We supply machine builders who put small assembly stations into their own cells, and they keep asking for a benchtop screwdriving robot with two work tables, so an operator can load one while the other is being worked. Plan on 300 a year. It has to drive ISO 7045 M2.5 screws from a loose supply, at 0.4 N·m and 1,000 rpm, with 1.5 N·m as the top setting. Some holes have a wall only 5 mm from the screw's axis and 10 mm high.

Working travel is 500 mm across at 500 mm/s, 300 mm front to back at 500 mm/s and 100 mm up and down at 250 mm/s. Each table takes 5 kg, and the head must carry a 5 kg tool if a customer swaps ours out. It should come back to a taught hole within 0.1 mm. Customers' fixtures are 200 mm front to back by 140 mm wide and bolt to M4 threads on a 40 mm grid. The whole thing, leads and moving parts included, gets 1,000 mm of bench width and 750 mm of depth, and two people must be able to set it down, so 75 kg at most. Supply is 110 to 220 V, 350 W, plus shop air at 0.4 to 0.5 MPa.

It'll stand indoors in the dry, but people drop screws, and those mustn't land in the drives. Guarding is the machine builder's job. The emergency stop is ours: to ISO 13850, with power off all motion, the head held up, and no restart when the button is released. We're a machine-building shop with milling and sheet metal. We have no moulding or casting tools, and one fitter builds each machine at a bench.

---

**What the brief comes down to**

I design for ramps of 5 m/s², which reach 500 mm/s in 25 mm, and of 4 m/s² on X, which take 31 mm. I estimate the moving masses at 6.2 kg on X, 1.5 kg for a table and 1.9 kg on Z, before the 5 kg payload.

- X: 11.2 kg × 4 = 45 N
- Each table: 6.5 kg × 5 = 33 N
- Z, upwards: 6.9 kg × (9.8 + 5) = 102 N, and 68 N just to hold

**1. The tables move, the gantry stands still**

A gantry travelling front to back over fixed tables would sweep over the table being loaded. It would also have to accelerate its uprights, 5.3 kg, with the 11.2 kg on X: 83 N before the beam is counted. So each table has its own Y axis, and a fixed gantry carries X and Z. Parked forward, a table's rear edge is 31 mm ahead of the bit's axis. A 200 mm table with 300 mm of travel sweeps 500 mm, which fits over a 572 mm deep base.

**2. Screws are picked up, not blown in**

Blow-feeding saves the trip to a feeder, but its jaws must open past a 5 mm head. With a wall 5 mm from the axis, that leaves 2.5 mm for jaw and swing. A vacuum nozzle needs only a thin rim: ours is 6.5 mm wide at the mouth and 7.5 mm at 12 mm up. Its pocket is 5.1 mm across and 2 mm deep. At 0.6 bar below the room, the 4.5 mm bore pulls about 0.06 × 15.9 = 0.95 N, far above the screw's weight.

One bought presenter stands between the tables, 148 mm from each centre line, and serves both. The price is about 0.4 s each way.

**3. One belt stage, drawn for all four axes**

Z could have a ball screw with its motor on top. I give it the same belt stage as X and Y, so the fitter learns one drive and the shop makes one set of small parts. The motor lies behind the Z body. For Z this choice has to be reversed, as the check of the emergency stop shows.

A 20-tooth HTD 3M pulley moves 60 mm a turn, or 0.0094 mm per microstep at 6,400 a turn. NEMA 23 steppers give X and Y 120 N rated, and Z 150 N, so all three ramps have margin. Each belt strand is set to 65 N. With the carriage close to the motor, a drive force above about 65 N towards the idler would slacken the short strand; the ramps of X and Y stay below that. At 5 m/s² X would take 11.2 × 5 = 56 N, which leaves only 9 N for guide friction, the drag chain and a ball screw's weight; at 4 m/s² it has 20 N in hand. Z's load always hangs on the strand that runs straight up to the motor, so its 102 N leaves the other one taut. The motors' 209 to 220 N peaks aren't used.

Both strands pull 130 N on the motor shaft, more than a motor this size usually allows on its own bearing. A steady with a 688 bearing therefore holds the shaft's end. The idler sits in a fork with a jack screw, which runs 5 mm in to release the belt.

A belt doesn't hold a load by itself. Z has a 2 N·m brake: 2 / 0.00955 = 209 N against 68 N.

**4. Guides sized by overhang**

The bit hangs about 145 mm ahead of the X rails, which are 60 mm apart. Even with all 11.2 kg at the bit, the upper blocks share 110 × 145 / 60 = 266 N, or 133 N each. Two 12 mm rails with four blocks carry that easily, as such blocks are rated above 3 kN each. Z has two 12 mm rails with one long block each; they share 102 × 77 mm = 7.9 N·m, against tens of N·m apiece.

A table runs on one 15 mm rail with two blocks, leaving room for the belt beside it. A 50 N load and 40 N of screwing force at the far edge give 90 × 84 mm = 7.6 N·m, against tens of N·m for such blocks. Rails lie on milled seats, and the master rail against a milled shoulder.

**5. A light frame that is stiff where it counts**

Cross bars and uprights weigh about 9.6 kg in aluminium. In steel of the same size they would add about 18 kg and break the 75 kg limit.

The beam is 100 × 88 mm with an 8 mm web. The web alone, pinned at its ends, sags 0.013 mm under 110 N at mid-span. The 30 × 88 mm uprights, taken as free cantilevers 305 mm high, sway 0.045 mm under 120 N, and only during a ramp. A 15 mm cross bar, pinned at its ends and taking both loaded tables by itself, sinks about 0.2 mm under them, which the sprung head absorbs.

**6. A head that gives way twice**

The driver floats 12 mm on its own rail, under two springs of about 0.85 N/mm each. They press with roughly 20 N at rest and 40 N at full travel. The nozzle retreats 15 mm on two sprung rods, so the bit can follow the screw out of the pocket.

**7. Covers against dropped screws**

The Y cover is a fixed roof. The saddle passes beneath it and rises at both sides to the table, with 2 mm of gap. Strips cover X and Z. The guide wipers are the only other seals.

**8. Stop circuit and leads**

The stop button drops a four-pole relay that cuts the drives, the screwdriver and the brake's coil. The fourth pole holds the relay in, so releasing the button starts nothing. Only a separate reset pulls the relay in again, and the robot then waits for homing and a new start. A second contact tells the controller to end its program.

The presenter hangs on the brake's pole, because on the live side its small motors would run on after a stop. A diode on the interface board keeps its capacitors from holding the brake off, and the controller switches it on only after a new start. Under the button's 24 mm collar lies a yellow disc of 40 mm, the background that the standard asks for.

Leads for Z and the head, with the vacuum tube, run through a drag chain on the beam. Other gantry leads go down inside the uprights. Presenter, driver, motors, guides, controller and air parts are bought.

**Making it at 300 a year**

- Long pieces are 6063 extrusions from eight profiles, bought in, then sawn and milled here. The sections bring grooves, ledges and cable chambers with them; the beam alone needs 192 m a year.
- Carriages, saddles, tables, cross bars and small drive parts are milled from 6061. Most cuts are prismatic, with holes from few sides.
- Console, tray, deck and brackets are laser-cut sheet, bent where needed.
- Axles, posts, rods and the brass nozzle are turned. The brief names no lathe, so without one they must be ordered from a turning shop.

**Building and servicing it**

1. Join side members and cross bars on dowels, with the feet on.
2. Build both Y axes on the bars; slide in the deck; fit presenter and fence.
3. Fit the left upright, the beam with its X axis, then the right upright.
4. Add the Z body, its drive and covers, then the head and driver. Set the presenter's pick point under the bit, and only then glue the fence.
5. Fit chain, air unit and pendant.
6. Slide in the wired tray from the front; fit console and rear cover.

One fitter can lift each unit in alone: the heaviest, the wired tray, weighs about 8 kg. With the console and rear cover off and the leads unplugged, the tray pulls out forwards. The fence keeps the presenter's place when it is lifted off. Its slots let the fitter set it; it is then glued to the deck as well as screwed, so that a knock can't push it back.

**Check against the brief**

The model that follows still lacks Z's ball screw and the brush strips asked for below. Both hold up its release.

- Travel 500 × 300 × 100 mm: met, with bumpers that touch 1 mm beyond each end; the ball screw must keep Z's 100 mm.
- Speeds: to be tested. Rated force covers the ramps of X and Y, but their motors must still give it at 500 rpm; Z's has to be shown with its ball screw.
- 5 kg on each table and on the head: met for the guides and the tables' drive force. Z's drive force and brake are met only with the belt, and must be worked out again for the ball screw. Table tilt on its single rail is to be tested.
- M2.5 screws, 0.4 N·m at 1,000 rpm, 1.5 N·m as the top setting: the bought presenter is made for these screws, and the driver's clutch goes up to 1.5 N·m, reached only at lower speed. The 1,000 rpm isn't shown: it takes 0.4 × 105 = 42 W at the bit, so motor and gearbox may lose only 18 W of the supply's 60 W. The maker's torque curve must prove that, or a stronger driver and supply go in.
- Wall 5 mm from the axis: met, with the nozzle under 3.75 mm in radius over that height.
- Return within 0.1 mm: to be tested. There are no encoders, so lost steps show only at the next homing.
- Fixtures: met, with a 200 × 140 mm table and 15 M4 threads 40 mm apart.
- Bench space: met, at about 0.9 m wide with the head's cable at the left end of X, and 0.63 m deep, leaving 0.12 m for the mains plug.
- Mass: met, at about 65 kg of the 75 kg allowed, before the ball screw is added.
- 110 to 220 V: met, as the 24 V supply is rated for that range and the screwdriver's for 100 to 240 V.
- 350 W: to be tested. Drives 288 W, controls 42 W and driver 60 W make 390 W before supply losses if all draw at once; the driver runs while X and Y stand still. Four moving axes and the controls alone take 330 W, or 330 / 0.88 = 375 W with the usual losses of such a supply, so the controller never moves more than three at once: (3 × 72 + 42) / 0.88 = 293 W, which leaves 57 W for the holding current of the motor at rest, at the price of a short wait now and then.
- Air at 0.4 to 0.5 MPa: ejector vacuum to be tested.
- Emergency stop: missed in one point. The axes, the driver and the presenter lose power, the head is held and releasing the button starts nothing, but a broken Z belt would let the head drop. The single relay's safety level must be assessed, and the brake's grip time, estimated at 20 ms, tested. Z must therefore take a ball screw after all, with the brake on the screw itself; its lead and motor have to be worked out, and it costs height and a second kind of drive to build. X and Y have no brakes and coast once the power is off: their run-on must be measured for the machine builder's guarding, and brakes added if it is too long for that. The pendant can jog the axes but has no stop, which ISO 13850 wants at each control station unless the risk assessment spares it; that assessment is still to be made, or a stop wired in.
- Dropped screws: missed for those that bounce. Those that fall straight stay out, since rails and belts are roofed. One that bounces off the deck into the 9 mm gap under a Y cover's edge, or is flicked into the slots beside the X and Z covers, could still get in, and so can fine dust. Brush strips must close that gap and those slots; their drag has to be measured, and on X it must fit into the 20 N in hand together with guide friction, the drag chain and the ball screw's weight.

design.py (build123d, millimetres) builds the pieces and their assembly, and ends with product, the parts list, where each made piece names the folder of its shop programs. Its other words: bodies: what moves as one, the first standing still; joins: how the copies of a body hold; joints: a tree, each at 0 in the pose drawn; stops: copies that meet at the end of a range; loops: pins that close a linkage; couples: gears, screws, belts and cables; springs: their two ends; cables: drawn only; order: each copy with the way it comes from, and how far; show: about six seconds of the product at work; carries: the load of its use; yearly: how many are made in a year; spec: the ratings, loads, sizes and flows of such a product; drives: what moves each axis; tools: tool points with their payload. Part 1 of 4:

FILE: design.py
"""Benchtop screwdriving robot: a fixed gantry with X and Z over two Y tables, with vacuum pick-up from a screw presenter."""

import math
from collections import defaultdict
from contextlib import contextmanager
from types import SimpleNamespace

from build123d import *


# Base
BASE_W, BASE_BOTTOM, BASE_TOP = 640, 38, 148
BASE_REAR = 570
SIDE_FRONT, SIDE_T, CHEEK_REAR = 42, 22, 54
SIDE_GROOVES = (61, 137)
SLOPE_RUN, SLOPE_RISE, STEP_Z, STEP_IN = 30, 40, 72, 11
THIN, SHEET = 1.5, 2
DECK_TOP = 146
INNER_W = BASE_W - 2 * SIDE_T - 2
TRAY_TOP, TRAY_W = BASE_BOTTOM + SHEET, 492  # a drawer that pulls out forward once the console is off
FLANGE_Z = (TRAY_TOP + 0.5, TRAY_TOP + 10)
LEDGE_TOP, BAR_W, BAR_T, BAR_YS, BAR_SCREW_X, BAR_SCREW_PITCH = 105, 60, 15, (135, 280, 420), 287, 36
FOOT_X, FOOT_YS, FOOT_D, SOLE_T = 271, (82, 480), 46, 3
CHEEK_SCREWS = [(48, 50), (48, 125)]
REAR_SCREW_X, REAR_SCREW_ZS = 309, (52, 127)
TRAY_TAB, TRAY_SCREWS = (50, 22), [(-15, 52), (15, 52)]
DECK_SCREWS = [(x, 559) for x in (-220, 0, 220)]

# Console
BUTTON_PITCH = 39
BUTTON_XS = [56 + BUTTON_PITCH * k for k in (0, 1, 2, 3, 5)]
STOP_X = BUTTON_XS[3] + BUTTON_PITCH
BUTTON_D, STOP_D = 19, 16
STOP_DISC = (STOP_D + 0.3, 40, 1)  # yellow background, under the stop's collar
KEYPAD_X, READOUT_AT, READOUT = -208, (-28, 6), (30, 12)
PORT_Z, ROCKER_XS, ROCKER = 56, (131, 218), (28, 22)
SERIAL_X, SERIAL_PITCH, USB_X, USB_PITCH = -218, 25, -177, 28  # DE-9 flange, panel USB-B
SERIAL_CUT, SERIAL_CUT_R, SERIAL_SLANT = (19.8, 11.3), 3, 10  # D-sub 9 cut-out for a socket behind the panel: the plug's shell passes through it

# Rear cover and tray
INLET_AT, INLET_PITCH, FAN_AT, FAN_PITCH = (205, 85), 40, (-70, 88), 50  # IEC 60320 C14, 60 mm fan
SOCKETS, BUZZER_AT, ROUND_D = [(10, 110), (45, 110), (80, 110)], (45, 72), 16  # GX16: 2 pins for the presenter's 24 V, 3 for its signal, 4 for the pendant
GLANDS, GLAND_D = [(241, 120), (263, 120), (285, 120)], 12
SUPPLY_AT, SUPPLY, SUPPLY_HOLES = (118, 195), (215, 115, 30), (150, 50)
TERMINALS_AT, TERMINALS = (190, 100), (60, 34, 26)
CONTROLLER_AT, CONTROLLER = (-135, 195), (160, 110, 30)
DRIVES_AT, DRIVE = [(-188 + 86 * k, 350) for k in range(4)], (102, 76, 34)
RELAY_AT, RELAY = (174, 345), (70, 52, 36)
FUSES_AT, FUSES, FUSE_XS = [(174, 285), (174, 405)], (70, 44, 30), (-24, -10, 4, 18)
STRIPS_AT, PLUG_STRIP, PLUG_PITCH, PLUG_WAYS, PLUG, PLUG_DEPTH = [(-18, 50), (-18, 515)], (206, 34, 18), 10, 19, (8, 14, 18), 8
BOARD_AT, BOARD, BOARD_HOLES, STANDOFF_H = (0, 452), (90, 60, 1.6), (80, 50), 10
BOARD_PLUGS = {"supply": (-28, -22), "presenter": (-10, -22), "control": (8, -22), "valve": (-27, 22), "brake": (-11, 22), "buzzer": (5, 22), "fan": (21, 22)}
BOARD_PITCH, BRAKE_PITCH = 2.5, 3.96  # JST XH; the brake has a JST VH, and the presenter a three-way XH with one way empty, so that their leads fit no output that the stop leaves live
EARTH_AT, FRAME_EARTH_AT = (175, 55), (270, 520)
EAR, CLINCH_D = 5, 5.4

# Gantry
UPRIGHT_T, UPRIGHT_D, UPRIGHT_FRONT, UPRIGHT_BOTTOM = 30, 88, 400, 40
UPRIGHT_BOLT_YS = (412, 473)
BASE_DOWELS, BEAM_DOWELS = [(432, 48), (432, 126)], [(17, 4), (-42, -30)]
BEAM_Z, MODULE_W, WALL = 442, 100, 4
BEAM_TOP = BEAM_Z + MODULE_W / 2
BEAM_REAR = UPRIGHT_FRONT + UPRIGHT_D
OUTSIDE = BASE_W / 2 + UPRIGHT_T
DUCT_Y, DUCT_Z, DUCT_W, DUCT_H = 456, 73, 16, 36
STRIP_W, STRIP_T, STRIP_SCREW_PITCH = 75, 3, 29
X_COVER_L, X_COVER_SCREW = 690, 340
BEAM_PORTS = [(v, w) for v in (-40, 40) for w in (2, -39)]
DUCT_LANES, DUCT_ROW = (79, 70, 61), 4
HATCH_AT, HATCH = (-285, -18.5), (44, 25, 5.5)  # cables to the chain
GUARD_H, GUARD_PITCH, MOTOR_WINDOW = 33, 36, (-78, 30)
VALVE_X, EJECTOR_X, AIR_PITCH, AIR_LEAD = 40, -80, 30, (130, -22)
AIR_AT, LUBRICATOR_Y, AIR_NECK_D, AIR_NECK_Z = (380, 440, 436), 52, 30, 22
AIR_SCREWS = [(425, 440), (439, 440)]

# Belt stage of all four axes: x along the travel, z up from the motor's face
WEB, GROOVE_W, GROOVE_FLOOR = 8, 24.5, 5
MOTOR_W, MOTOR_BOLTS, MOTOR_PILOT, MOTOR_FLANGE, SHAFT_D = 56.4, 47.14, 38.1, 5, 8  # NEMA 23
MOTOR_SEAT = MOTOR_PILOT + 0.2
MOTOR_L, Z_MOTOR_W, Z_MOTOR_L, BRAKE_D, BRAKE_L, SOCKET_OUT = 76, 60, 65, 54, 34, 36
SHAFT_L, KEY_W, KEY_Z, KEY_TOP, SHAFT_FLAT = 32, 3, (3, 19), 5.2, 3.5  # DIN 6885 A 3 x 3 x 16
TEETH, BELT_PITCH, PULLEY_D, FLANGE_D, TOOTH_W, TOOTH_H = 20, 3, 18.34, 24, 1.8, 1.25  # HTD 3M
BELT_T, BELT_Z, SET_SCREW_Z = 1.2, (10, 25), 5.4
IDLER_Z, IDLER_BORE = (8.5, 26.5), 11
BEARING_BORE, BEARING_D, BEARING_W, STEADY_D = 6, 13, 5, 16  # 686 and 688
BEARING_SEAT, STEADY_SEAT = BEARING_D - 0.01, STEADY_D - 0.01
FORK_W, FORK_GAP, FORK_TOP, FORK_BACK, AXLE_FOOT = GROOVE_W - 0.5, (WEB, 27.5), 32, (-19, -13), 8
SLIDE_END, SLIDE_TOP, SLIDE_SCREWS, TAKE_UP, JACK_Z = -32, 20, [(-25, -7), (-25, 7)], 2, 15
STEADY_FOOT, STEADY_SCREWS, STEADY_SCREW_Z = (13, 31), [(26, -6), (26, 6)], 20.5  # the screws end 0.5 short of the motor's face
CARRIAGE_Z, CEILING, CHANNEL_W, STRIP_Z = (21, 39), 33, 32, 41
ANCHOR_TEETH, ANCHOR_FOOT, ANCHOR_SCREWS, ANCHOR_SEAT = 10, 9.5, [(-6, 0), (6, 0)], 36
ANCHOR_L = ANCHOR_TEETH * BELT_PITCH
JAW_T, JAW_SCREWS, JAW_BITE = 3, [(-10.5, 27.5), (10.5, 27.5)], 0.1
SHOULDER, SEAT_STOCK = 1.5, 0.5
FLAG_SCREWS, SWITCH_SCREWS = [(8, 36), (14.5, 36)], [(-15, -4), (-15, 4)]
BUMPER_D, BUMPER_L, BUMPER_STUD, BUMPER_TAP, OVERRUN = 20, 16, 7.5, 9, 1  # the bumpers meet the end walls that far past the stroke
SWITCH_LEAD, LEAD_D = (-7, -3), 4.5
MGN12 = SimpleNamespace(w=12, h=8, pitch=25, screw=3, hole=3.5, seat=3.5, top=13, under=3, block=(45.4, 27), thread=3.5, holes=[(x, y) for x in (-10, 10) for y in (-10, 10)])
EG15 = SimpleNamespace(w=15, h=12.5, pitch=60, screw=4, hole=4.5, seat=6.5, top=24, under=4.5, block=(40, 34), thread=6, holes=[(0, -13), (0, 13)])

# Tables
TABLE_X, TABLE_L, TABLE_W, TABLE_T, TABLE_GRID = 148, 200, 140, 10, 40
Y_COVER_W, Y_COVER_Z, END_T = 116, (47, 57), 8
SADDLE_Z, SADDLE_TOP, TABLE_SCREWS, SADDLE_SCREWS = WEB + EG15.top, 59, (55, 130), [(-65, 52), (65, 52)]
DOWEL_D, DOWEL_L, PIN_D, PIN_L = 5, 16, 3, 10  # ISO 2338
DOWEL_PRESS, DOWEL_SLIP, PIN_PRESS, PIN_SLIP = (d + fit for d in (DOWEL_D, PIN_D) for fit in (-0.02, 0.03))
BED_PORTS, Y_COVER_PORTS = [(-44, 34), (44, 34)], [(-53, 52), (53, 52)]

# Z module
HEAD_X, WING_TOP, Z_BACK, Z_LIP, CHEEK_TOP = -190, 53, -14, 30, 46
WING_SCREWS, PLATE_SCREWS = (83, 92), (35, 92)
TENON_W, TENON_H, PLATE_DOWEL = 73, 2, 4.5
Z_PORTS = [(-43, -5), (43, -5)]
HOOD_W, HOOD_REAR, HOOD_L, HOOD_PORTS = 82, -73, 81, [(-36, -68), (36, -68), (-36, -19), (36, -19)]
BRACKET_T, BRACKET_SCREWS = 3, [(8, -60), (24, -60)]
HOOD_CLIP, BODY_CLIPS, CLIP_H, HOOD_SLOT = (-45, -66), [(57, 2), (-6, 2)], 12, 20

# Head: about the bit's axis, z from the underside of the driver mount
HEAD_Z, PLATE_Y, PLATE_T, PLATE_W, PLATE_Z = 330, 37, 10, 104, (89, 195)
TONGUE_W, FLOAT_RAIL_MID, FLOAT_BLOCKS = 44, 66, (17, 81)
SPARE_SCREWS = [(x, z) for x in (-30, 30) for z in (100, 128)]
DRIVER_D, CLAMP_W, CLAMP_Z, CLAMP_FRONT, CLAMP_GAP = 32, 60, (64, 98), -19, 1
CLAMP_SCREWS = [(x, sum(CLAMP_Z) / 2) for x in (-22, 22)]
MOUNT_BACK, MOUNT_SEAT, LUG_H = PLATE_Y - MGN12.top, 19, 34
POSTS, BRIDGE_Z, FLOAT = [(-20, 17), (20, 17)], (147, 158), 12
BRIDGE_SCREWS = [(x, sum(BRIDGE_Z) / 2) for x in (-12, 12)]
DEPTH_SCREWS = [(-19.5, 116), (-19.5, 124)]
RODS, ROD_D, BUSH_D, BUSH_L, HOLDER_Z, RETREAT = [(-19, 15), (19, 15)], 5, 8, 8, (-43, -33), 15
ROD_ENDS = (HOLDER_Z[0] - 5, LUG_H + 7)
POST_D, CAP_D, FLATS_Z, FLATS_W, FLATS_DEEP = 6, 8, 9, 6, 0.5
NOZZLE_TIP, SPIGOT_D, SUCTION_Z, NOZZLE_FLAT, BIT_D, BIT_TIP = -70, 8, -49, 5.5, 4, -67
BIT_GUIDE, SUCTION_D, POCKET_D, POCKET_H = BIT_D + 0.15, 4.5, 5.1, 2  # pocket for the head of an ISO 7045 M2.5
TIE_AT, TIE_Z = (-9, -15.5), 32
FLOAT_SPRING = SimpleNamespace(wire=1, outer=9, coils=20, free=60, fitted=BRIDGE_Z[0] - CLAMP_Z[1])
NOZZLE_SPRING = SimpleNamespace(wire=0.5, outer=7, coils=14, free=43, fitted=-HOLDER_Z[1])

# Drag chain: the headings are those of the links through its loop
LINK, LINK_H, LINK_W, LINKS, LYING_LINKS = 28, 20, 36, 20, 6
LOOP = (0, 1, 2, 6, 24, 58, 92, 125, 151, 167, 176, 179, 180)
CHAIN_X, CHAIN_Y, CHAIN_END_SCREWS = -45, 469, (16, 27)

# Presenter, driver's supply, pendant
PRESENTER_Y, PRESENTER, PRESENTER_STEP = 266, (120, 192, 150), (72, 79)
SENSOR_PITCH, SENSOR_SCREWS = 68, [(-7, 0), (7, 0)]
ANGLE, ANGLE_Y, ANGLE_SCREWS = (18, 150, 22), 343, [(-45, 16), (45, 16)]
POST_X, POST_YS, ADJUST = 71, (-14, 0, 20), 3
BRICK_AT, BRICK, BRICK_SCREWS = (264, 490), (65, 130, 38), [(0, -25), (0, 40)]
PENDANT_T, PENDANT_L, PENDANT_W, GRIP_W = 26, 220, 98, (68, 74)
CRADLE_W, CRADLE_H, CRADLE_WINGS, CRADLE_LIP = 72, 160, (10, 60), (40, 8)
ARM_AT, ARM_H, ARM_SCREWS = 125, 50, [(410, 304), (438, 304), (424, 324)]

PITCH = {3: 0.5, 4: 0.7, 5: 0.8, 6: 1}
CLEAR = {3: 3.4, 4: 4.5, 5: 5.5, 6: 6.6}
SINK = {3: 6.2, 4: 7.5, 5: 9.5, 6: 11}
WASHER = (4.3, 9, 0.8)  # ISO 7089 M4
WAYS = {"+X": (1, 0, 0), "-X": (-1, 0, 0), "+Y": (0, 1, 0), "-Y": (0, -1, 0), "+Z": (0, 0, 1), "-Z": (0, 0, -1)}
CUT = Mode.SUBTRACT
UP, DOWN = (Align.CENTER, Align.CENTER, Align.MIN), (Align.CENTER, Align.CENTER, Align.MAX)


def stage(**sizes):
    """One belt axis, with the places that follow from its length and travel."""
    s = SimpleNamespace(**sizes)
    ends = [s.pose + t for t in s.travel]
    s.idler = s.motor - (s.belt - TEETH * BELT_PITCH) / 2
    s.rail_mid = sum(ends) / 2
    s.stops = [t + sign * OVERRUN for sign, t in zip((-1, 1), s.travel)]
    s.bumper_reach = [(s.length - s.carriage) / 2 - sign * (s.pose + t) for sign, t in zip((-1, 1), s.stops)]
    s.flag = Pos(s.home * s.carriage / 2, s.switch_y) * Rot(0, 0, 90 + 90 * s.home)
    s.switch = Pos(ends[s.home > 0], 0) * s.flag
    count = int((s.rail - 10) // s.guide.pitch) + 1
    s.rail_holes = [(k - (count - 1) / 2) * s.guide.pitch for k in range(count)]
    s.rail_screws = [(s.rail_mid + x, y) for y in s.rails for x in s.rail_holes]
    s.block_screws = [(b + x, r + y) for r in s.rails for b in s.blocks for x, y in s.guide.holes]
    return s


# The rails run on past the stroke, so that blocks and wipers stay on them when a bumper is crushed
X = stage(length=BASE_W, pose=HEAD_X, travel=(-60, 440), motor=285, belt_y=0, guide=MGN12, rail=606, rails=(30, -30), blocks=(-26, 26),
          belt=1200, carriage=100, seat=34, home=-1, switch_y=-27, bumper=(27, 29))
Y = stage(length=464, pose=-135, travel=(0, 300), motor=200, belt_y=18, guide=EG15, rail=408, rails=(-14,), blocks=(-29.5, 29.5),
          belt=852, carriage=100, seat=39, home=-1, switch_y=-32, bumper=(-3, 39))
Z = stage(length=272, pose=12, travel=(-75, 25), motor=92.5, belt_y=0, guide=MGN12, rail=152, rails=(-30, 30), blocks=(0,),
          belt=447, carriage=60, seat=34, home=1, switch_y=30, bumper=(-27, 29))

Y_MID, Z_MID = 285, 481
X_WEB_Y = UPRIGHT_FRONT + STRIP_Z
Z_WEB_Y = X_WEB_Y - WING_TOP + Z_BACK
BIT_Y = Z_WEB_Y - CHEEK_TOP - PLATE_T - PLATE_Y
PICK_Y = BIT_Y - PRESENTER_Y
BED_Z = LEDGE_TOP + BAR_T
POST_H = DECK_TOP - SHEET - BED_Z
Z_TOP = Z_MID + Z.length / 2 + END_T
BED_SCREWS = [(y - Y_MID, v) for y in BAR_YS for v in (-35.5, 35.5)]
BED_DOWELS = [(y - Y_MID, 0) for y in BAR_YS[::2]]
Z_BODY_SCREWS = [(BEAM_Z - Z_MID + a * WING_SCREWS[1] / 2, b * WING_SCREWS[0] / 2) for a in (-1, 1) for b in (-1, 1)]
CHAIN_FOOT_SCREWS = [(CHAIN_X - LYING_LINKS * LINK - x, CHAIN_Y) for x in CHAIN_END_SCREWS]
GUARD_SCREWS = [(X.motor + MOTOR_WINDOW[0] - 13, y) for y in (-GUARD_PITCH / 2, GUARD_PITCH / 2)]

X_FRAME = Plane((0, X_WEB_Y, BEAM_Z), (1, 0, 0), (0, -1, 0)).location
Y_FRAMES = [Plane((x, Y_MID, BED_Z), (0, 1, 0), (0, 0, 1)).location for x in (-TABLE_X, TABLE_X)]
Z_FRAME = Plane((HEAD_X, Z_WEB_Y, Z_MID), (0, 0, 1), (0, -1, 0)).location
HEAD = Pos(HEAD_X, BIT_Y, HEAD_Z)
SLOPE = Plane((0, SLOPE_RUN / 2, BASE_TOP - SLOPE_RISE / 2), (1, 0, 0), (0, -SLOPE_RISE, SLOPE_RUN)).location
PENDANT = Pos(338, 211, 167) * Rot(0, 0, -17) * Rot(-14, 0, 0)  # far enough forward to clear the head by 20 at the end of X


# Features


def span(size, middle=0):
    return middle - size / 2, middle + size / 2


def corners(a, b, middle=(0, 0)):
    return [(x, y) for x in span(a, middle[0]) for y in span(b, middle[1])]


def shifted(points, dx, dy):
    return [(x + dx, y + dy) for x, y in points]


def spots(side, level, points=((0, 0),)):
    """Places on the face that looks toward side; the points are the two other coordinates."""
    k = "XYZ".index(side[1])
    return [Plane((*p[:k], level, *p[k:]), (0, 1, 0) if k == 0 else (1, 0, 0), WAYS[side]).location for p in points]


def area(x, y, mode=Mode.ADD, r=0):
    with Locations((sum(x) / 2, sum(y) / 2)):
        if r:
            RectangleRounded(abs(x[1] - x[0]), abs(y[1] - y[0]), r, mode=mode)
        else:
            Rectangle(abs(x[1] - x[0]), abs(y[1] - y[0]), mode=mode)


def block(x, y, z, mode=Mode.ADD):
    with Locations((sum(x) / 2, sum(y) / 2, sum(z) / 2)):
        Box(abs(x[1] - x[0]), abs(y[1] - y[0]), abs(z[1] - z[0]), mode=mode)


def boss(places, d, height):
    with Locations(*places):
        Cylinder(d / 2, height, align=UP)


def drill(places, d, depth):
    with Locations(*places):
        Cylinder(d / 2, depth, align=DOWN, mode=CUT)


def tap(places, m, depth):
    """A blind thread, with its core hole three pitches deeper."""
    core, bottom = m - PITCH[m], depth + 3 * PITCH[m]
    drill(places, m, depth)
    drill(places, core, bottom)
    with Locations(*[p * Pos(0, 0, -bottom) for p in places]):
        Cone(0, core / 2, 0.3 * core, align=DOWN, mode=CUT)


def counterbore(places, m, sunk, depth):
    drill(places, CLEAR[m], depth)
    drill(places, SINK[m], sunk)


def countersink(places, m, depth, d=None):
    """For an ISO 10642 head."""
    drill(places, d or CLEAR[m], depth)
    with Locations(*places):
        Cone(0, 1.12 * m, 1.12 * m, align=DOWN, mode=CUT)


def lead_in(places, d, size=0.3):
    with Locations(*places):
        Cone(d / 2, d / 2 + size, size, align=DOWN, mode=CUT)


def ream(places, d, depth):
    """A blind seat for a dowel, with its pilot hole running on."""
    pilot, bottom = round(d - 0.2, 1), depth + 0.5
    drill(places, d, depth)
    drill(places, pilot, bottom)
    with Locations(*[p * Pos(0, 0, -bottom) for p in places]):
        Cone(0, pilot / 2, 0.3 * pilot, align=DOWN, mode=CUT)
    lead_in(places, d)


def seat(places, d, depth):
    """A reamed or bored hole with a lead-in."""
    drill(places, d, depth)
    lead_in(places, d)


def pad(places, a, b, r, height, mode=Mode.ADD):
    """A rectangle with round corners, raised from each place or, with CUT, sunk into it."""
    with BuildSketch(*places, mode=Mode.PRIVATE) as outline:
        area(span(a), span(b), r=r)
    extrude(outline.sketch, -height if mode == CUT else height, mode=mode)


def hexagon(level, flats, height, mode=Mode.ADD):
    with BuildSketch(Plane.XY.offset(level), mode=Mode.PRIVATE) as outline:
        RegularPolygon(flats / 2, 6, major_radius=False)
    extrude(outline.sketch, height, mode=mode)


def turned(*outline, mode=Mode.ADD):
    """Revolves an outline of (diameter, z) about z."""
    with BuildSketch(Plane.XZ, mode=Mode.PRIVATE) as half:
        Polygon(*[(d / 2, z) for d, z in outline], align=None)
    revolve(half.sketch, Axis.Z, mode=mode)


def folded(plane, points, t, width):
    """Sheet folded at an inner radius of t. The points run along one face, with the metal on their left."""
    line = [Vector(p) for p in points]
    lefts = [Vector(0, 0, 1).cross((b - a).normalized()) for a, b in zip(line, line[1:])]
    pairs = list(zip([lefts[0], *lefts], [*lefts, lefts[-1]]))
    other = [p + (a + b) * (t / (1 + a.dot(b))) for p, (a, b) in zip(line, pairs)]
    with BuildSketch(plane, mode=Mode.PRIVATE) as section:
        Polygon(*line, *other[::-1], align=None)
        for p, q, (a, b) in list(zip(line, other, pairs))[1:-1]:
            outer, inner = (p, q) if a.cross(b).Z > 0 else (q, p)
            fillet(section.vertices().sort_by_distance(outer)[0], 2 * t)
            fillet(section.vertices().sort_by_distance(inner)[0], t)
    extrude(section.sketch, width / 2, both=True)


def chain_pose(rolled):
    """Pins (x, z) and headings of the chain's links, when its loop has rolled on by so many links."""
    pins, headings = [(CHAIN_X, BEAM_TOP + LINK_H / 2)], []
    for k in range(LINKS):
        at = min(max(k - rolled, 0), len(LOOP) - 1)
        heading = LOOP[math.floor(at)] + (LOOP[math.ceil(at)] - LOOP[math.floor(at)]) * (at % 1)
        x, z = pins[-1]
        if k >= LINKS - 2:
            heading = 180 - math.degrees(math.asin((Z_TOP - LINK_H / 2 - z) / (LINKS - k) / LINK))
        headings.append(heading)
        pins.append((x + LINK * math.cos(math.radians(heading)), z + LINK * math.sin(math.radians(heading))))
    return pins, [*headings, 180]


PINS, HEADINGS = chain_pose(0)
CHAIN_HEAD_SCREWS = [(PINS[-1][0] - x, CHAIN_Y) for x in CHAIN_END_SCREWS]


def arm_frame():
    """On the arm's bend: between its wing, behind the pendant's cradle, and its leg, on the right upright's inner face."""
    back, middle = Plane(PENDANT).y_dir, (PENDANT * Pos(0, SHEET + BRACKET_T, ARM_AT)).position
    up = Vector(1, 0, 0).cross(back).normalized()
    wing = back.cross(up)
    reach = (middle.X - BASE_W / 2) / wing.X
    frame = Plane(middle - wing * reach, up.cross(Vector(1, 0, 0)), up)
    return frame.location, -frame.x_dir.get_angle(wing), reach


ARM_FRAME, ARM_ANGLE, ARM_REACH = arm_frame()


# Base: most of these pieces share the bench's y, and some its z too


def make_right_side():
    with BuildPart() as side:
        with BuildSketch(Plane.XZ.offset(-BASE_REAR)) as section:
            area((-SIDE_T, 0), (BASE_BOTTOM, BASE_TOP), r=1)
            edge = (TRAY_W - BASE_W) / 2
            area((edge - 6, -SIDE_T), FLANGE_Z)  # flange for the feet, with a groove for the tray
            area((edge - 6, edge + 5), (BASE_BOTTOM - 3, FLANGE_Z[1]))
            area((edge - 6, edge + 0.5), (BASE_BOTTOM, FLANGE_Z[0]), CUT)
            area((-44, -SIDE_T), (LEDGE_TOP - 10, LEDGE_TOP))  # ledge for the cross bars
            area((-17, -5), (70, 117), CUT, 3)
            area((-SIDE_T, -SIDE_T + 4), (DECK_TOP - SHEET, DECK_TOP + 0.3), CUT)
            area((-14, -8), (BASE_TOP - 3, BASE_TOP), CUT)
            for z in SIDE_GROOVES:
                area((-1.5, 0), span(7, z), CUT)
        extrude(amount=BASE_REAR - SIDE_FRONT)
        block((-SHEET, 0), (SIDE_FRONT, CHEEK_REAR), (BASE_BOTTOM, BASE_TOP), CUT)
        tap(spots("+X", -SHEET, CHEEK_SCREWS), 4, 10)
        tap(spots("+X", -1.5, [(y, z) for y in UPRIGHT_BOLT_YS for z in SIDE_GROOVES]), 6, 13)
        pad(spots("+X", 0, [(DUCT_Y, DUCT_Z)]), DUCT_W, DUCT_H, 4.5, SIDE_T, CUT)
        drill(spots("+Z", LEDGE_TOP, [(BAR_SCREW_X - BASE_W / 2, y) for bar in BAR_YS for y in span(BAR_SCREW_PITCH, bar)]), 6, 10)
        seat(spots("+Z", LEDGE_TOP, [(BAR_SCREW_X - BASE_W / 2, y) for y in BAR_YS]), DOWEL_PRESS, 10)
        ream(spots("+X", 0, BASE_DOWELS), DOWEL_PRESS, DOWEL_L / 2)
        drill(spots("-Z", FLANGE_Z[0], [(FOOT_X - BASE_W / 2, y) for y in FOOT_YS]), 10, 10)
        drill(spots("-Z", FLANGE_Z[0], shifted([FRAME_EARTH_AT], -BASE_W / 2, 0)), 4, 10)
        tap(spots("+Y", BASE_REAR, [(REAR_SCREW_X - BASE_W / 2, z) for z in REAR_SCREW_ZS]), 4, 10)
    return side.part


def make_left_side():
    with BuildPart() as side:
        add(make_right_side())
        mirror(about=Plane.YZ, mode=Mode.REPLACE)
    return side.part


def make_cross_bar():
    with BuildPart() as bar:
        Box(INNER_W, BAR_W, BAR_T, align=UP)
        drill(spots("+Z", BAR_T, corners(2 * BAR_SCREW_X, BAR_SCREW_PITCH)), CLEAR[6], BAR_T)
        tap(spots("+Z", BAR_T, [(x + v, 0) for x in (-TABLE_X, TABLE_X) for _, v in BED_SCREWS[:2]] + [(x, y) for x in span(2 * POST_X) for y in POST_YS]), 4, 10)
        seat(spots("-Z", 0, [(x, 0) for x in span(2 * BAR_SCREW_X)]), DOWEL_SLIP, BAR_T)
        ream(spots("+Z", BAR_T, [(x, 0) for x in span(2 * TABLE_X)]), DOWEL_PRESS, DOWEL_L / 2)
    return bar.part


CONSOLE_LINE = [(SLOPE_RUN, BASE_TOP), (0, BASE_TOP - SLOPE_RISE), (0, STEP_Z), (STEP_IN, STEP_Z), (STEP_IN, BASE_BOTTOM)]
PORT_SCREWS = [(x, PORT_Z) for x in (*span(SERIAL_PITCH, SERIAL_X), *span(USB_PITCH, USB_X))]


def make_console():
    with BuildPart() as console:
        folded(Plane.YZ, [(SIDE_FRONT, BASE_TOP), *CONSOLE_LINE], THIN, BASE_W - 2 * SHEET)
        block(span(INNER_W), (SIDE_FRONT, Y_MID - Y.length / 2 - END_T - 0.2), (BASE_TOP - THIN, BASE_TOP))  # laps the deck up to the Y end plates
        drill([SLOPE * Pos(x, 0) for x in BUTTON_XS], BUTTON_D + 0.3, THIN)
        drill([SLOPE * Pos(STOP_X, 0)], STOP_D + 0.3, THIN)
        pad([SLOPE * Pos(KEYPAD_X, 0) * Pos(READOUT_AT)], READOUT[0] + 1, READOUT[1] + 1, 0.5, THIN, CUT)
        pad(spots("-Y", STEP_IN, [(x, PORT_Z) for x in ROCKER_XS]), *ROCKER, 0, THIN, CUT)
        with BuildSketch(*spots("-Y", STEP_IN, [(SERIAL_X, PORT_Z)])):
            Trapezoid(*[size - 2 * SERIAL_CUT_R for size in SERIAL_CUT], 90 - SERIAL_SLANT, rotation=180)
            offset(amount=SERIAL_CUT_R)
        extrude(amount=-THIN, mode=CUT)
        pad(spots("-Y", STEP_IN, [(USB_X, PORT_Z)]), 15, 13, 1, THIN, CUT)
        drill(spots("-Y", STEP_IN, PORT_SCREWS), CLEAR[3], THIN)
    return console.part


def make_console_cheek():
    with BuildPart() as cheek:
        with BuildSketch() as outline:
            Polygon((CHEEK_REAR, BASE_TOP), *CONSOLE_LINE, (CHEEK_REAR, BASE_BOTTOM), align=None)
            for corner, r in zip(CONSOLE_LINE, (2 * THIN, 2 * THIN, 2 * THIN, THIN)):
                fillet(outline.vertices().sort_by_distance((*corner, 0))[0], r)
        extrude(amount=SHEET)
        drill(spots("+Z", SHEET, CHEEK_SCREWS), CLEAR[4], SHEET)
    return cheek.part


ANGLE_PITCH, FENCE_Y = 2 * (ANGLE_Y - BAR_YS[1]), BAR_YS[2] + POST_YS[2]
ANGLE_POSTS, FENCE_POSTS = corners(2 * POST_X, ANGLE_PITCH, (0, ANGLE_Y)), [(x, FENCE_Y) for x in span(2 * POST_X)]
BRICK_HOLES = shifted(BRICK_SCREWS, *BRICK_AT)


def make_deck():
    with BuildPart() as deck:
        with BuildSketch() as outline:
            area(span(INNER_W + 9), (SIDE_FRONT + 0.5, BASE_REAR + SHEET))
            for x in (-TABLE_X, TABLE_X):
                area(span(MODULE_W + 2, x), (0, Y_MID + Y.length / 2 + END_T + 0.3), CUT)
            fillet(outline.vertices(), 1)
        extrude(amount=SHEET)
        drill(spots("+Z", SHEET, DECK_SCREWS + ANGLE_POSTS + FENCE_POSTS + BRICK_HOLES), CLEAR[4], SHEET)
    return deck.part


def make_presenter_bracket():
    """Its slots bring the pick point under the bit."""
    foot, length, height = ANGLE
    with BuildPart() as bracket:
        folded(Plane.XZ, [(0, height), (0, 0), (foot, 0)], THIN, length)
        drill(spots("-X", 0, ANGLE_SCREWS), CLEAR[4], THIN)
        pad(spots("+Z", THIN, [(POST_X - PRESENTER[0] / 2, y) for y in span(ANGLE_PITCH)]), CLEAR[4], CLEAR[4] + 2 * ADJUST, 2.2, THIN, CUT)
    return bracket.part


def make_presenter_fence():  # set once against the presenter's back and sides, so that it returns to its place
    w, back = PRESENTER[0], PRESENTER_Y + PRESENTER[1]
    with BuildPart() as fence:
        with BuildSketch():
            area(span(w + 2 * ANGLE[0]), (FENCE_Y - 12, back + 14), r=3)
            area(span(w + 0.2), (0, back), CUT)
            with Locations(*[(x, back) for x in span(w)]):
                Circle(2, mode=CUT)
        extrude(amount=SHEET)
        pad(spots("+Z", SHEET, FENCE_POSTS), CLEAR[4], CLEAR[4] + 2 * ADJUST, 2.2, SHEET, CUT)
    return fence.part


def ears(size):
    """The two fixing holes of a unit on the tray."""
    return [(x, 0) for x in span(size[0] + 2 * EAR)]


TRAY_UNITS = [("Power supply", Pos(SUPPLY_AT), SUPPLY), ("Motion controller", Pos(CONTROLLER_AT), CONTROLLER), ("Stop relay", Pos(RELAY_AT), RELAY),
              *[("Stepper drive", Pos(at) * Rot(0, 0, 90), DRIVE) for at in DRIVES_AT], ("Mains terminals", Pos(TERMINALS_AT), TERMINALS),
              *[("Fuse block", Pos(at), FUSES) for at in FUSES_AT], *[("Socket strip", Pos(at), PLUG_STRIP) for at in STRIPS_AT]]
UNIT_SCREWS = [tuple((at * Pos(p)).position)[:2] for _, at, size in TRAY_UNITS[1:] for p in ears(size)]
FEET = [(x, y) for x in span(2 * FOOT_X) for y in FOOT_YS]


def make_tray():
    with BuildPart() as tray:
        with BuildSketch():
            area(span(TRAY_W), (STEP_IN + 3, BASE_REAR - 1), r=2)
            area(span(TRAY_TAB[0] + 2 * SHEET), (BASE_REAR - 8, BASE_REAR), CUT)
            area(span(BASE_W - 2 * SHEET - 2), (STEP_IN + 3, SIDE_FRONT - 1), r=2)  # shuts the console's underside
            with Locations((0, 95)), GridLocations(14, 0, 21, 1):
                SlotOverall(50, 4, rotation=90, mode=CUT)
        extrude(amount=SHEET)
        folded(Plane.YZ, [(BASE_REAR - 10, 0), (BASE_REAR, 0), (BASE_REAR, TRAY_TAB[1])], SHEET, TRAY_TAB[0])
        drill(spots("+Y", BASE_REAR, shifted(TRAY_SCREWS, 0, -BASE_BOTTOM)), CLINCH_D, SHEET)
        drill(spots("+Z", SHEET, corners(*SUPPLY_HOLES, SUPPLY_AT)), CLEAR[4], SHEET)
        drill(spots("+Z", SHEET, [*UNIT_SCREWS, EARTH_AT]), CLINCH_D, SHEET)
        drill(spots("+Z", SHEET, corners(*BOARD_HOLES, BOARD_AT)), 4.2, SHEET)
    return tray.part


REAR_SCREWS = [(x, z) for x in span(2 * REAR_SCREW_X) for z in REAR_SCREW_ZS]
INLET_SCREWS = [(x, INLET_AT[1]) for x in span(INLET_PITCH, INLET_AT[0])]


def make_rear_cover():
    face, top = BASE_REAR + SHEET, DECK_TOP - SHEET
    with BuildPart() as cover:
        folded(Plane.YZ, [(face, BASE_BOTTOM), (face, top), (face - 21, top)], SHEET, INNER_W)
        block(span(BASE_W), (BASE_REAR, face), (BASE_BOTTOM, top - 8))
        drill(spots("+Y", face, REAR_SCREWS + TRAY_SCREWS), CLEAR[4], SHEET)
        drill(spots("+Z", top, DECK_SCREWS), CLINCH_D, SHEET)
        drill(spots("+Y", face, [*SOCKETS, BUZZER_AT]), ROUND_D + 0.3, SHEET)
        drill(spots("+Y", face, GLANDS), GLAND_D + 0.3, SHEET)
        pad(spots("+Y", face, [INLET_AT]), 28, 32, 2, SHEET, CUT)
        drill(spots("+Y", face, INLET_SCREWS), CLEAR[3], SHEET)
        drill(spots("+Y", face, corners(FAN_PITCH, FAN_PITCH, FAN_AT)), CLEAR[4], SHEET)
        pad(spots("+Y", face, [(FAN_AT[0] + 7 * k, FAN_AT[1]) for k in range(-3, 4)]), 4, 40, 1.5, SHEET, CUT)
    return cover.part


# Belt stages


def stage_holes(s):
    """What every axis has in its web: motor seat, and threads for rails, shaft steady, idler slide and home switch."""
    motor = (s.motor, s.belt_y)
    drill(spots("-Z", 0, [motor]), MOTOR_SEAT, WEB)
    drill(spots("+Z", WEB, corners(MOTOR_BOLTS, MOTOR_BOLTS, motor) + shifted(STEADY_SCREWS, *motor) + shifted(SLIDE_SCREWS, s.idler, s.belt_y)), 4, WEB)
    drill(spots("+Z", WEB, s.rail_screws), s.guide.screw, WEB)
    drill([s.switch * p for p in spots("+Z", WEB, SWITCH_SCREWS)], 3, WEB)
    drill([s.switch * Pos(*SWITCH_LEAD, WEB)], LEAD_D, WEB)


def stage_floor(s):
    """In an axis's section: the groove that guides the idler slide, and the shoulder of the master rail. Shoulder and rail seats are milled."""
    area(span(GROOVE_W, s.belt_y), (GROOVE_FLOOR, WEB), CUT)
    area(span(SHOULDER, s.rails[0] + math.copysign((s.guide.w + SHOULDER) / 2, s.rails[0])), (WEB, WEB + SHOULDER))


def bumper_seats(s):
    return spots("-X", -s.carriage / 2, [s.bumper]) + spots("+X", s.carriage / 2, [s.bumper])


def carriage_holes(s, top):
    counterbore(spots("+Z", top, s.block_screws), s.guide.screw, top - s.seat, top)
    counterbore(spots("+Z", top, shifted(ANCHOR_SCREWS, 0, s.belt_y)), 3, top - ANCHOR_SEAT, top)
    seat(spots("-Z", CEILING, [(0, s.belt_y)]), PIN_SLIP, top)
    tap([s.flag * p for p in spots("-X", 0, FLAG_SCREWS)], 3, 6)
    tap(bumper_seats(s), 5, BUMPER_TAP)


def make_idler_slide():  # a fork; its jack screw sets the belt to 65 N a strand, and it runs in by 5 to take the belt off
    with BuildPart() as slide:
        block((SLIDE_END, 8), span(FORK_W), (GROOVE_FLOOR, FORK_TOP))
        block((SLIDE_END, FORK_BACK[0]), span(FORK_W), (SLIDE_TOP, FORK_TOP), CUT)
        block((FORK_BACK[1], 8), span(FORK_W), FORK_GAP, CUT)
        with BuildSketch(*spots("+Z", SLIDE_TOP, [(SLIDE_END, y) for _, y in SLIDE_SCREWS])):
            SlotCenterToCenter(2 * (SLIDE_SCREWS[0][0] + TAKE_UP - SLIDE_END), CLEAR[4])
        extrude(amount=-SLIDE_TOP, mode=CUT)
        drill(spots("-Z", GROOVE_FLOOR), BEARING_BORE, FORK_TOP)
        seat(spots("-Z", GROOVE_FLOOR), AXLE_FOOT, WEB - GROOVE_FLOOR)
        tap(spots("-X", SLIDE_END, [(0, JACK_Z)]), 4, 13)
    return slide.part


def make_shaft_steady():  # carries the motor shaft's end against the belt's pull; it centres on the shaft before its screws are tightened
    with BuildPart() as steady:
        with BuildSketch(Plane.XY.offset(GROOVE_FLOOR)):
            Circle(FORK_W / 2)
            area((0, STEADY_FOOT[1]), span(FORK_W))
        extrude(amount=FORK_TOP - GROOVE_FLOOR)
        block((-FORK_W, STEADY_FOOT[0]), span(FORK_W), (GROOVE_FLOOR, FORK_TOP - BEARING_W), CUT)
        seat(spots("+Z", FORK_TOP), STEADY_SEAT, BEARING_W)
        counterbore(spots("+Z", FORK_TOP, STEADY_SCREWS), 4, FORK_TOP - STEADY_SCREW_Z, FORK_TOP)
    return steady.part


def make_idler_axle():  # lies in both arms of the fork, between the groove's floor and its clip
    low, high = IDLER_Z
    with BuildPart() as axle:
        turned((0, GROOVE_FLOOR), (AXLE_FOOT - 0.02, GROOVE_FLOOR), (AXLE_FOOT - 0.02, low), (BEARING_BORE - 0.01, low), (BEARING_BORE - 0.01, high), (4, high), (4, high + 0.75),
               (BEARING_BORE - 0.01, high + 0.75), (BEARING_BORE - 0.01, FORK_TOP - 0.5), (BEARING_BORE - 1, FORK_TOP), (0, FORK_TOP))  # groove for DIN 6799 4
    return axle.part


ANCHOR_GROOVES = [BELT_PITCH * (k - (ANCHOR_TEETH - 1) / 2) for k in range(ANCHOR_TEETH)]


def make_belt_anchor():
    with BuildPart() as anchor:
        block(span(ANCHOR_L), (PULLEY_D / 2 - 15, PULLEY_D / 2), (ANCHOR_FOOT, CEILING))
        drill(spots("+Z", CEILING, [(x, PULLEY_D / 2 - TOOTH_H + TOOTH_W / 2) for x in ANCHOR_GROOVES]), TOOTH_W, CEILING)  # HTD 3M
        pad(spots("+Y", PULLEY_D / 2, [(x, ANCHOR_FOOT) for x in ANCHOR_GROOVES]), TOOTH_W, 2 * CEILING, 0, TOOTH_H - TOOTH_W / 2, CUT)
        ream(spots("+Z", CEILING), PIN_PRESS, PIN_L / 2)
        tap(spots("+Z", CEILING, ANCHOR_SCREWS), 3, 8)
        tap(spots("+Y", PULLEY_D / 2, JAW_SCREWS), 3, 8)
    return anchor.part


JAW_FACE = PULLEY_D / 2 + BELT_T - JAW_BITE + JAW_T


def make_belt_jaw():  # on its heel it squeezes the belt's back, and keeps the teeth in the anchor
    with BuildPart() as jaw:
        block(span(ANCHOR_L), (JAW_FACE - JAW_T, JAW_FACE), (ANCHOR_FOOT, CEILING - 0.5))
        block(span(ANCHOR_L), (PULLEY_D / 2, JAW_FACE), (CEILING - 2, CEILING - 0.5))
        drill(spots("+Y", JAW_FACE, JAW_SCREWS), CLEAR[3], JAW_T)
    return jaw.part


def make_home_flag():
    with BuildPart() as flag:
        folded(Plane.XY.offset(CEILING + 3.25), [(-11, -0.5), (0, -0.5), (0, 19)], 1, 6.5)
        block((-11, -4), span(1), (17, 34))
        drill(spots("-X", -1, FLAG_SCREWS), CLEAR[3], 1)
    return flag.part


# Y modules


def make_y_bed():
    deck = DECK_TOP - SHEET - BED_Z
    with BuildPart() as bed:
        with BuildSketch(Plane.YZ):
            area(span(MODULE_W), (0, 38))
            area(span(Y_COVER_W), (deck - 3, deck))  # ledges for the deck
            area(span(MODULE_W - 2 * WALL), (WEB, 30), CUT)
            area(span(80), (30, 38), CUT)
            stage_floor(Y)
        extrude(amount=Y.length / 2, both=True)
        stage_holes(Y)
        drill(spots("+Z", WEB, BED_SCREWS), CLEAR[4], WEB)
        seat(spots("-Z", 0, BED_DOWELS), DOWEL_SLIP, WEB)
        tap(spots("+X", Y.length / 2, BED_PORTS) + spots("-X", -Y.length / 2, BED_PORTS), 4, 10)
    return bed.part


def make_y_end_plate():
    with BuildPart() as plate:
        with BuildSketch(Plane.YZ) as outline:
            area(span(MODULE_W - 8), (0, Y_COVER_Z[1]))
            area(span(Y_COVER_W), (DECK_TOP + 0.5 - BED_Z, Y_COVER_Z[1]), r=1.5)
            fillet(outline.vertices().filter_by(lambda v: abs(v.X) < MODULE_W / 2 and 0 < v.Y < 30), 3.5)
        extrude(amount=-END_T)
        counterbore(spots("-X", -END_T, BED_PORTS), 4, 4, END_T)
        countersink(spots("-X", -END_T, Y_COVER_PORTS), 3, END_T)
        drill(spots("-X", -END_T, [(Y.belt_y, JACK_Z)]), CLEAR[4], END_T)
    return plate.part


def make_y_cover():
    low, high = Y_COVER_Z
    with BuildPart() as cover:
        with BuildSketch(Plane.YZ):
            area(span(Y_COVER_W), Y_COVER_Z, r=1.5)
            area(span(Y_COVER_W - 20), (low - 5, high - 3), CUT, 2)
        extrude(amount=Y.length / 2, both=True)
        tap(spots("+X", Y.length / 2, Y_COVER_PORTS) + spots("-X", -Y.length / 2, Y_COVER_PORTS), 3, 9)
    return cover.part


DOWELS = [(0, y) for y in span(TABLE_SCREWS[1])]


def make_saddle():
    with BuildPart() as saddle:
        with BuildSketch(Plane.YZ):
            area(span(TABLE_W), (SADDLE_Z, SADDLE_TOP))
            area(span(CHANNEL_W - 2, Y.belt_y), (SADDLE_Z, CEILING), CUT)
            area(span(Y_COVER_W + 4), (Y_COVER_Z[0] - 1, SADDLE_TOP), CUT)
            for y in span(90):
                area(span(13, y), (SADDLE_Z, 39), CUT)  # passes over the bed's walls
        extrude(amount=Y.carriage / 2, both=True)
        carriage_holes(Y, Y_COVER_Z[0] - 1)
        tap(spots("+Z", SADDLE_TOP, corners(*TABLE_SCREWS)), 4, 9)
        drill(spots("+Z", SADDLE_TOP, DOWELS), DOWEL_PRESS, SADDLE_TOP - SADDLE_Z)
        lead_in(spots("+Z", SADDLE_TOP, DOWELS), DOWEL_PRESS)
        tap(spots("-X", -Y.carriage / 2, SADDLE_SCREWS), 3, 8)  # for a fixture's earth lead
    return saddle.part


def make_table():
    with BuildPart() as table:
        pad(spots("+Z", 0), TABLE_L, TABLE_W, 1.5, TABLE_T)
        counterbore(spots("+Z", TABLE_T, corners(*TABLE_SCREWS)), 4, 5, TABLE_T)
        drill(spots("+Z", TABLE_T, DOWELS), DOWEL_SLIP, TABLE_T)
        drill(spots("+Z", TABLE_T, [(TABLE_GRID * i, TABLE_GRID * j) for i in range(-2, 3) for j in range(-1, 2)]), 4, TABLE_T)  # M4 for fixtures
    return table.part


# Gantry


BEAM_BOLTS = [(X_WEB_Y - w, BEAM_Z + v) for v, w in BEAM_PORTS]
BASE_BOLTS = [(y, z) for y in UPRIGHT_BOLT_YS for z in SIDE_GROOVES]
CAP_SCREWS = [(0, -34), (0, -18)]
UPRIGHT_MID = UPRIGHT_FRONT + UPRIGHT_D / 2


def upright(outward, inward):
    """What both uprights share: the hollow section, the bolt holes, and the cable slots in the inner wall."""
    face = WAYS[outward][0] * UPRIGHT_T / 2
    with BuildPart() as post:
        with BuildSketch(Plane.XY.offset(UPRIGHT_BOTTOM)):
            area(span(UPRIGHT_T), (UPRIGHT_FRONT, BEAM_REAR), r=1.5)
            area(span(UPRIGHT_T - 2 * WALL), span(DUCT_W + 2, DUCT_Y), CUT, 1)
            with Locations(*corners(UPRIGHT_T, 46, (0, UPRIGHT_MID - 1))):
                Rectangle(1, 1.5, mode=CUT)
        extrude(amount=BEAM_TOP - SHEET - UPRIGHT_BOTTOM)
        counterbore(spots(outward, face, BASE_BOLTS + BEAM_BOLTS), 6, 6.5, UPRIGHT_T)
        ream(spots(inward, -face, BASE_DOWELS + [(X_WEB_Y - w, BEAM_Z + v) for v, w in BEAM_DOWELS]), DOWEL_SLIP, DOWEL_L / 2 + 1)
        pad(spots(inward, -face, [(DUCT_Y, 80), (DUCT_Y, BEAM_Z - 20)]), DUCT_W, 70, 4.5, WALL, CUT)
        tap(spots("+Z", BEAM_TOP - SHEET, shifted(CAP_SCREWS, 0, UPRIGHT_MID)), 3, 8)
        tap(spots("-Y", UPRIGHT_FRONT, [(math.copysign(X_COVER_SCREW - OUTSIDE + UPRIGHT_T / 2, face), z) for z in span(STRIP_SCREW_PITCH, BEAM_Z)]), 3, 8)
    return post.part


def make_left_upright():
    with BuildPart() as post:
        add(upright("-X", "+X"))
        counterbore(spots("-X", -UPRIGHT_T / 2, [(X_WEB_Y - JACK_Z, BEAM_Z)]), 4, UPRIGHT_T - END_T, UPRIGHT_T)  # X belt's jack screw
    return post.part


def make_right_upright():
    with BuildPart() as post:
        add(upright("+X", "-X"))
        tap(spots("+X", UPRIGHT_T / 2, AIR_SCREWS), 4, 10)
        tap(spots("-X", -UPRIGHT_T / 2, ARM_SCREWS), 4, 10)
    return post.part


def make_upright_cap():
    with BuildPart() as cap:
        pad(spots("+Z", 0), UPRIGHT_T, UPRIGHT_D, 1.5, SHEET)
        drill(spots("+Z", SHEET, CAP_SCREWS), CLEAR[3], SHEET)
    return cap.part


BEAM_BACK = X_WEB_Y - BEAM_REAR
AIR_PART_SCREWS = [(x, y) for x in (VALVE_X, EJECTOR_X) for y in span(AIR_PITCH)]


def make_beam():
    with BuildPart() as beam:
        with BuildSketch(Plane.YZ):
            area(span(MODULE_W), (BEAM_BACK, STRIP_Z), r=1.5)
            area(span(MODULE_W - 2 * WALL), (WEB, STRIP_Z - WALL), CUT)
            area(span(STRIP_W + 15), (WEB, STRIP_Z), CUT)
            area(span(66), (BEAM_BACK + WALL, 0), CUT)  # cable chamber
            area(span(MODULE_W - 2 * WALL), (-32, -5), CUT, 0.8)
            area((WALL - MODULE_W / 2, -37), (-33, -25))  # seat of a dowel
            stage_floor(X)
        extrude(amount=X.length / 2, both=True)
        stage_holes(X)
        left, right = MOTOR_WINDOW
        pad(spots("-Z", BEAM_BACK, [(X.motor + (left + right) / 2, 0)]), right - left, 62, 5.5, WALL, CUT)  # way in for the motor, and for fingers to its plug
        pad(spots("+Y", MODULE_W / 2, [HATCH_AT]), *HATCH, WALL, CUT)
        drill(spots("+Y", MODULE_W / 2, [(x, X_WEB_Y - y) for x, y in CHAIN_FOOT_SCREWS]), 3, WALL)
        drill(spots("-Z", BEAM_BACK, GUARD_SCREWS + AIR_PART_SCREWS), 3, WALL)
        drill(spots("-Z", BEAM_BACK, [AIR_LEAD]), 11, WALL)
        tap(spots("+X", X.length / 2, BEAM_PORTS) + spots("-X", -X.length / 2, BEAM_PORTS), 6, 14)
        ream(spots("+X", X.length / 2, BEAM_DOWELS) + spots("-X", -X.length / 2, BEAM_DOWELS), DOWEL_PRESS, DOWEL_L / 2)
    return beam.part


def cover_strip(length, screw):
    with BuildPart() as strip:
        with BuildSketch(Plane.YZ):
            area(span(STRIP_W), (0, STRIP_T), r=0.8)
            with Locations(*[(y, STRIP_T + 0.4) for y in (-21, -9, -3, 3, 9, 21)]):
                Circle(0.8, mode=CUT)
        extrude(amount=length / 2, both=True)
        countersink(spots("+Z", STRIP_T, corners(2 * screw, STRIP_SCREW_PITCH)), 3, STRIP_T)
    return strip.part


def make_x_cover():
    return cover_strip(X_COVER_L, X_COVER_SCREW)


def make_x_carriage():
    with BuildPart() as carriage:
        with BuildSketch(Plane.YZ):
            area(span(STRIP_W + 12.7), (CARRIAGE_Z[0], WING_TOP))
            area(span(MODULE_W), (STRIP_Z + 1, WING_TOP))
            area(span(STRIP_W + 2), (CARRIAGE_Z[1], WING_TOP), CUT)
            area(span(CHANNEL_W), (CARRIAGE_Z[0], CEILING), CUT)
        extrude(amount=X.carriage / 2, both=True)
        for side in (-1, 1):
            block(span(TENON_W - 0.05), (side * (STRIP_W / 2 + 1), side * MODULE_W / 2), (WING_TOP, WING_TOP + TENON_H))  # keeps the Z body plumb
        carriage_holes(X, WING_TOP + TENON_H)
        drill(spots("+Z", WING_TOP, corners(*WING_SCREWS)), 4, WING_TOP - STRIP_Z - 1)
    return carriage.part


def make_motor_guard():
    with BuildPart() as guard:
        folded(Plane.XZ, [(32, 0), (32, -GUARD_H), (MOTOR_WINDOW[0], -GUARD_H), (MOTOR_WINDOW[0], 0), (MOTOR_WINDOW[0] - 20, 0)], THIN, 66)
        drill(spots("+Z", 0, shifted(GUARD_SCREWS, -X.motor, 0)), CLEAR[3], THIN)
    return guard.part


def make_air_bracket():
    wall = OUTSIDE - AIR_AT[0]
    with BuildPart() as bracket:
        folded(Plane.XZ, [(0, AIR_NECK_Z + BRACKET_T), (wall, AIR_NECK_Z + BRACKET_T), (wall, -16)], BRACKET_T, 42)
        boss(spots("+Z", AIR_NECK_Z), 42, BRACKET_T)
        drill(spots("+Z", AIR_NECK_Z + BRACKET_T), AIR_NECK_D + 0.5, BRACKET_T)
        drill(spots("-X", wall, shifted(AIR_SCREWS, -AIR_AT[1], -AIR_AT[2])), CLEAR[4], BRACKET_T)
    return bracket.part

def make_pendant_holder():
    """A cradle: the pendant leans on its back between two wings, and stands on a shelf behind a lip"""
    half, front, (low, high) = CRADLE_W / 2, -PENDANT_T - 0.5, CRADLE_WINGS
    with BuildPart() as holder:
        folded(Plane.XY.offset((low + high) / 2), [(-half, -16), (-half, 0), (half, 0), (half, -16)], SHEET, high - low)
        folded(Plane.YZ, [(0, low), (0, 0), (front, 0), (front, CRADLE_LIP[1])], SHEET, CRADLE_LIP[0])
        with BuildSketch(Plane.XZ):
            area(span(CRADLE_W - 4 * SHEET), (2 * SHEET, CRADLE_H), r=3)
        extrude(amount=-SHEET)
    return holder.part


def make_pendant_arm():
    holes = [Plane(ARM_FRAME).to_local_coords(Vector(BASE_W / 2, *p)) for p in ARM_SCREWS]
    end, root = sum(holes, Vector()) / len(holes), 15
    with BuildPart() as arm:
        folded(Plane.XY, [(Rot(0, 0, ARM_ANGLE) * Pos(ARM_REACH + 26, 0)).position, (0, 0), (root, 0)], BRACKET_T, ARM_H)
        with BuildSketch(Plane.XZ) as outline:
            Polygon((root, -ARM_H / 2), (end.X + 22, end.Z - ARM_H / 2), (end.X + 22, end.Z + ARM_H / 2), (root, ARM_H / 2), align=None)
            fillet(outline.vertices().group_by(Axis.X)[-1], 5)
        extrude(amount=-BRACKET_T)
        drill(spots("-Y", 0, [(p.X, p.Z) for p in holes]), CLEAR[4], BRACKET_T)
    return arm.part


# Z module


def make_z_body():
    with BuildPart() as body:
        with BuildSketch(Plane.YZ):
            area(span(MODULE_W), (Z_BACK, Z_LIP), r=1)
            area(span(MODULE_W - 2 * WALL), (WEB, Z_LIP), CUT)
            area(span(TENON_W), (Z_BACK, 0), CUT)
            with Locations(*corners(MODULE_W, 22, (0, 8))):
                Rectangle(1, 1.5, mode=CUT)
            stage_floor(Z)
        extrude(amount=Z.length / 2, both=True)
        stage_holes(Z)
        counterbore(spots("+Z", WEB, Z_BODY_SCREWS), 4, 2, WEB - Z_BACK)
        tap(spots("+Y", MODULE_W / 2, BODY_CLIPS), 3, 6.5)
        tap(spots("+X", Z.length / 2, Z_PORTS) + spots("-X", -Z.length / 2, Z_PORTS), 4, 10)
    return body.part


def z_cap(rear):
    with BuildPart() as cap:
        with BuildSketch(Plane.YZ) as outline:
            half = [(MODULE_W / 2, Z_BACK), (MODULE_W / 2, STRIP_Z - 4), (STRIP_W / 2, STRIP_Z)]
            Polygon(*half, *[(-y, z) for y, z in half[::-1]], align=None)
            fillet(outline.vertices().group_by(Axis.Y)[1], 4)
            fillet(outline.vertices().group_by(Axis.Y)[0], 1)
            if rear < Z_BACK:
                area(span(HOOD_W), (rear, 0), r=3)
                fillet(outline.vertices().filter_by(lambda v: abs(v.X) < 45 and round(v.Y) == Z_BACK), 3.5)
        extrude(amount=END_T)
        counterbore(spots("+X", END_T, Z_PORTS), 4, 4, END_T)
        tap(spots("+Z", STRIP_Z, [(END_T / 2, y) for y in span(STRIP_SCREW_PITCH)]), 3, 8)
    return cap.part


def make_z_top_cap():
    with BuildPart() as cap:
        add(z_cap(HOOD_REAR))
        countersink(spots("+X", END_T, HOOD_PORTS), 3, END_T)
        drill(spots("+X", END_T, BRACKET_SCREWS), 4, END_T)
    return cap.part


def make_z_bottom_cap():
    with BuildPart() as cap:
        add(z_cap(Z_BACK))
        counterbore(spots("+X", END_T, [(0, JACK_Z)]), 4, 4, END_T)
    return cap.part


def make_z_cover():
    return cover_strip(Z.length + 2 * END_T, (Z.length + END_T) / 2)


def make_hood():
    with BuildPart() as hood:
        with BuildSketch(Plane.YZ):
            area(span(HOOD_W), (HOOD_REAR, 0), r=3)
            area(span(HOOD_W), (Z_BACK, 0), CUT)
            area(span(HOOD_W - 20), (HOOD_REAR + 2, 0), CUT)
            area(span(HOOD_W - 6), (HOOD_REAR + 10, Z_BACK - 10), CUT, 2)
            with Locations((0, (HOOD_REAR + Z_BACK) / 2)), GridLocations(HOOD_W + 2, 14, 2, 3):
                Circle(1.8, mode=CUT)
        extrude(amount=-HOOD_L)
        tap(spots("+X", 0, HOOD_PORTS) + spots("-X", -HOOD_L, HOOD_PORTS), 3, 9)
        tap(spots("+Y", HOOD_W / 2, [HOOD_CLIP]), 3, 6.5)
        drill(spots("-Z", HOOD_REAR, [(Z.motor - Z.length / 2, 0)]), BRAKE_D + 2, 2)  # the brake stands out behind, with the motor's cable under it
        block((-HOOD_L, Z.motor - Z.length / 2), span(HOOD_SLOT), (HOOD_REAR, HOOD_REAR + 2), CUT)
    return hood.part


def make_hood_floor():
    with BuildPart() as floor:
        with BuildSketch():
            area(span(HOOD_W), (HOOD_REAR, Z_BACK), r=3)
        extrude(amount=SHEET)
        drill(spots("+Z", SHEET, HOOD_PORTS), CLEAR[3], SHEET)
    return floor.part


BRACKET_HOLES = [(HEAD_X - v, Z_WEB_Y - w) for v, w in BRACKET_SCREWS]


def make_chain_bracket():  # about the chain's last pin
    home = (-PINS[-1][0], -CHAIN_Y)
    with BuildPart() as bracket:
        with BuildSketch() as outline:
            area((-35, 53), (-44, -24))
            area((-35, -9), (-44, LINK_W / 2))
            fillet(outline.vertices(), 3)
        extrude(amount=BRACKET_T)
        drill(spots("+Z", BRACKET_T, shifted(BRACKET_HOLES, *home)), CLEAR[4], BRACKET_T)
        drill(spots("+Z", BRACKET_T, shifted(CHAIN_HEAD_SCREWS, *home)), 3, BRACKET_T)
    return bracket.part


def make_z_carriage():
    with BuildPart() as carriage:
        with BuildSketch(Plane.YZ):
            area(span(86), CARRIAGE_Z)
            area(span(MODULE_W + 2), (Z_LIP + 1, CHEEK_TOP))
            area(span(STRIP_W + 2), (CARRIAGE_Z[1], CHEEK_TOP), CUT)
            area(span(CHANNEL_W), (CARRIAGE_Z[0], CEILING), CUT)
        extrude(amount=Z.carriage / 2, both=True)
        carriage_holes(Z, CHEEK_TOP)
        drill(spots("+Z", CHEEK_TOP, corners(*PLATE_SCREWS)), 5, CHEEK_TOP - Z_LIP - 1)
        seat(spots("+Z", CHEEK_TOP, [(0, y) for y in span(PLATE_SCREWS[1])]), DOWEL_PRESS, CHEEK_TOP - Z_LIP - 1)
    return carriage.part


# Floating head


PLATE_HOLES = corners(PLATE_SCREWS[1], PLATE_SCREWS[0], (0, Z_MID + Z.pose - HEAD_Z))
PLATE_DOWELS = [(x, Z_MID + Z.pose - HEAD_Z) for x in span(PLATE_SCREWS[1])]
FLOAT_RAIL_SCREWS = [(0, FLOAT_RAIL_MID + z) for z in Z.rail_holes]
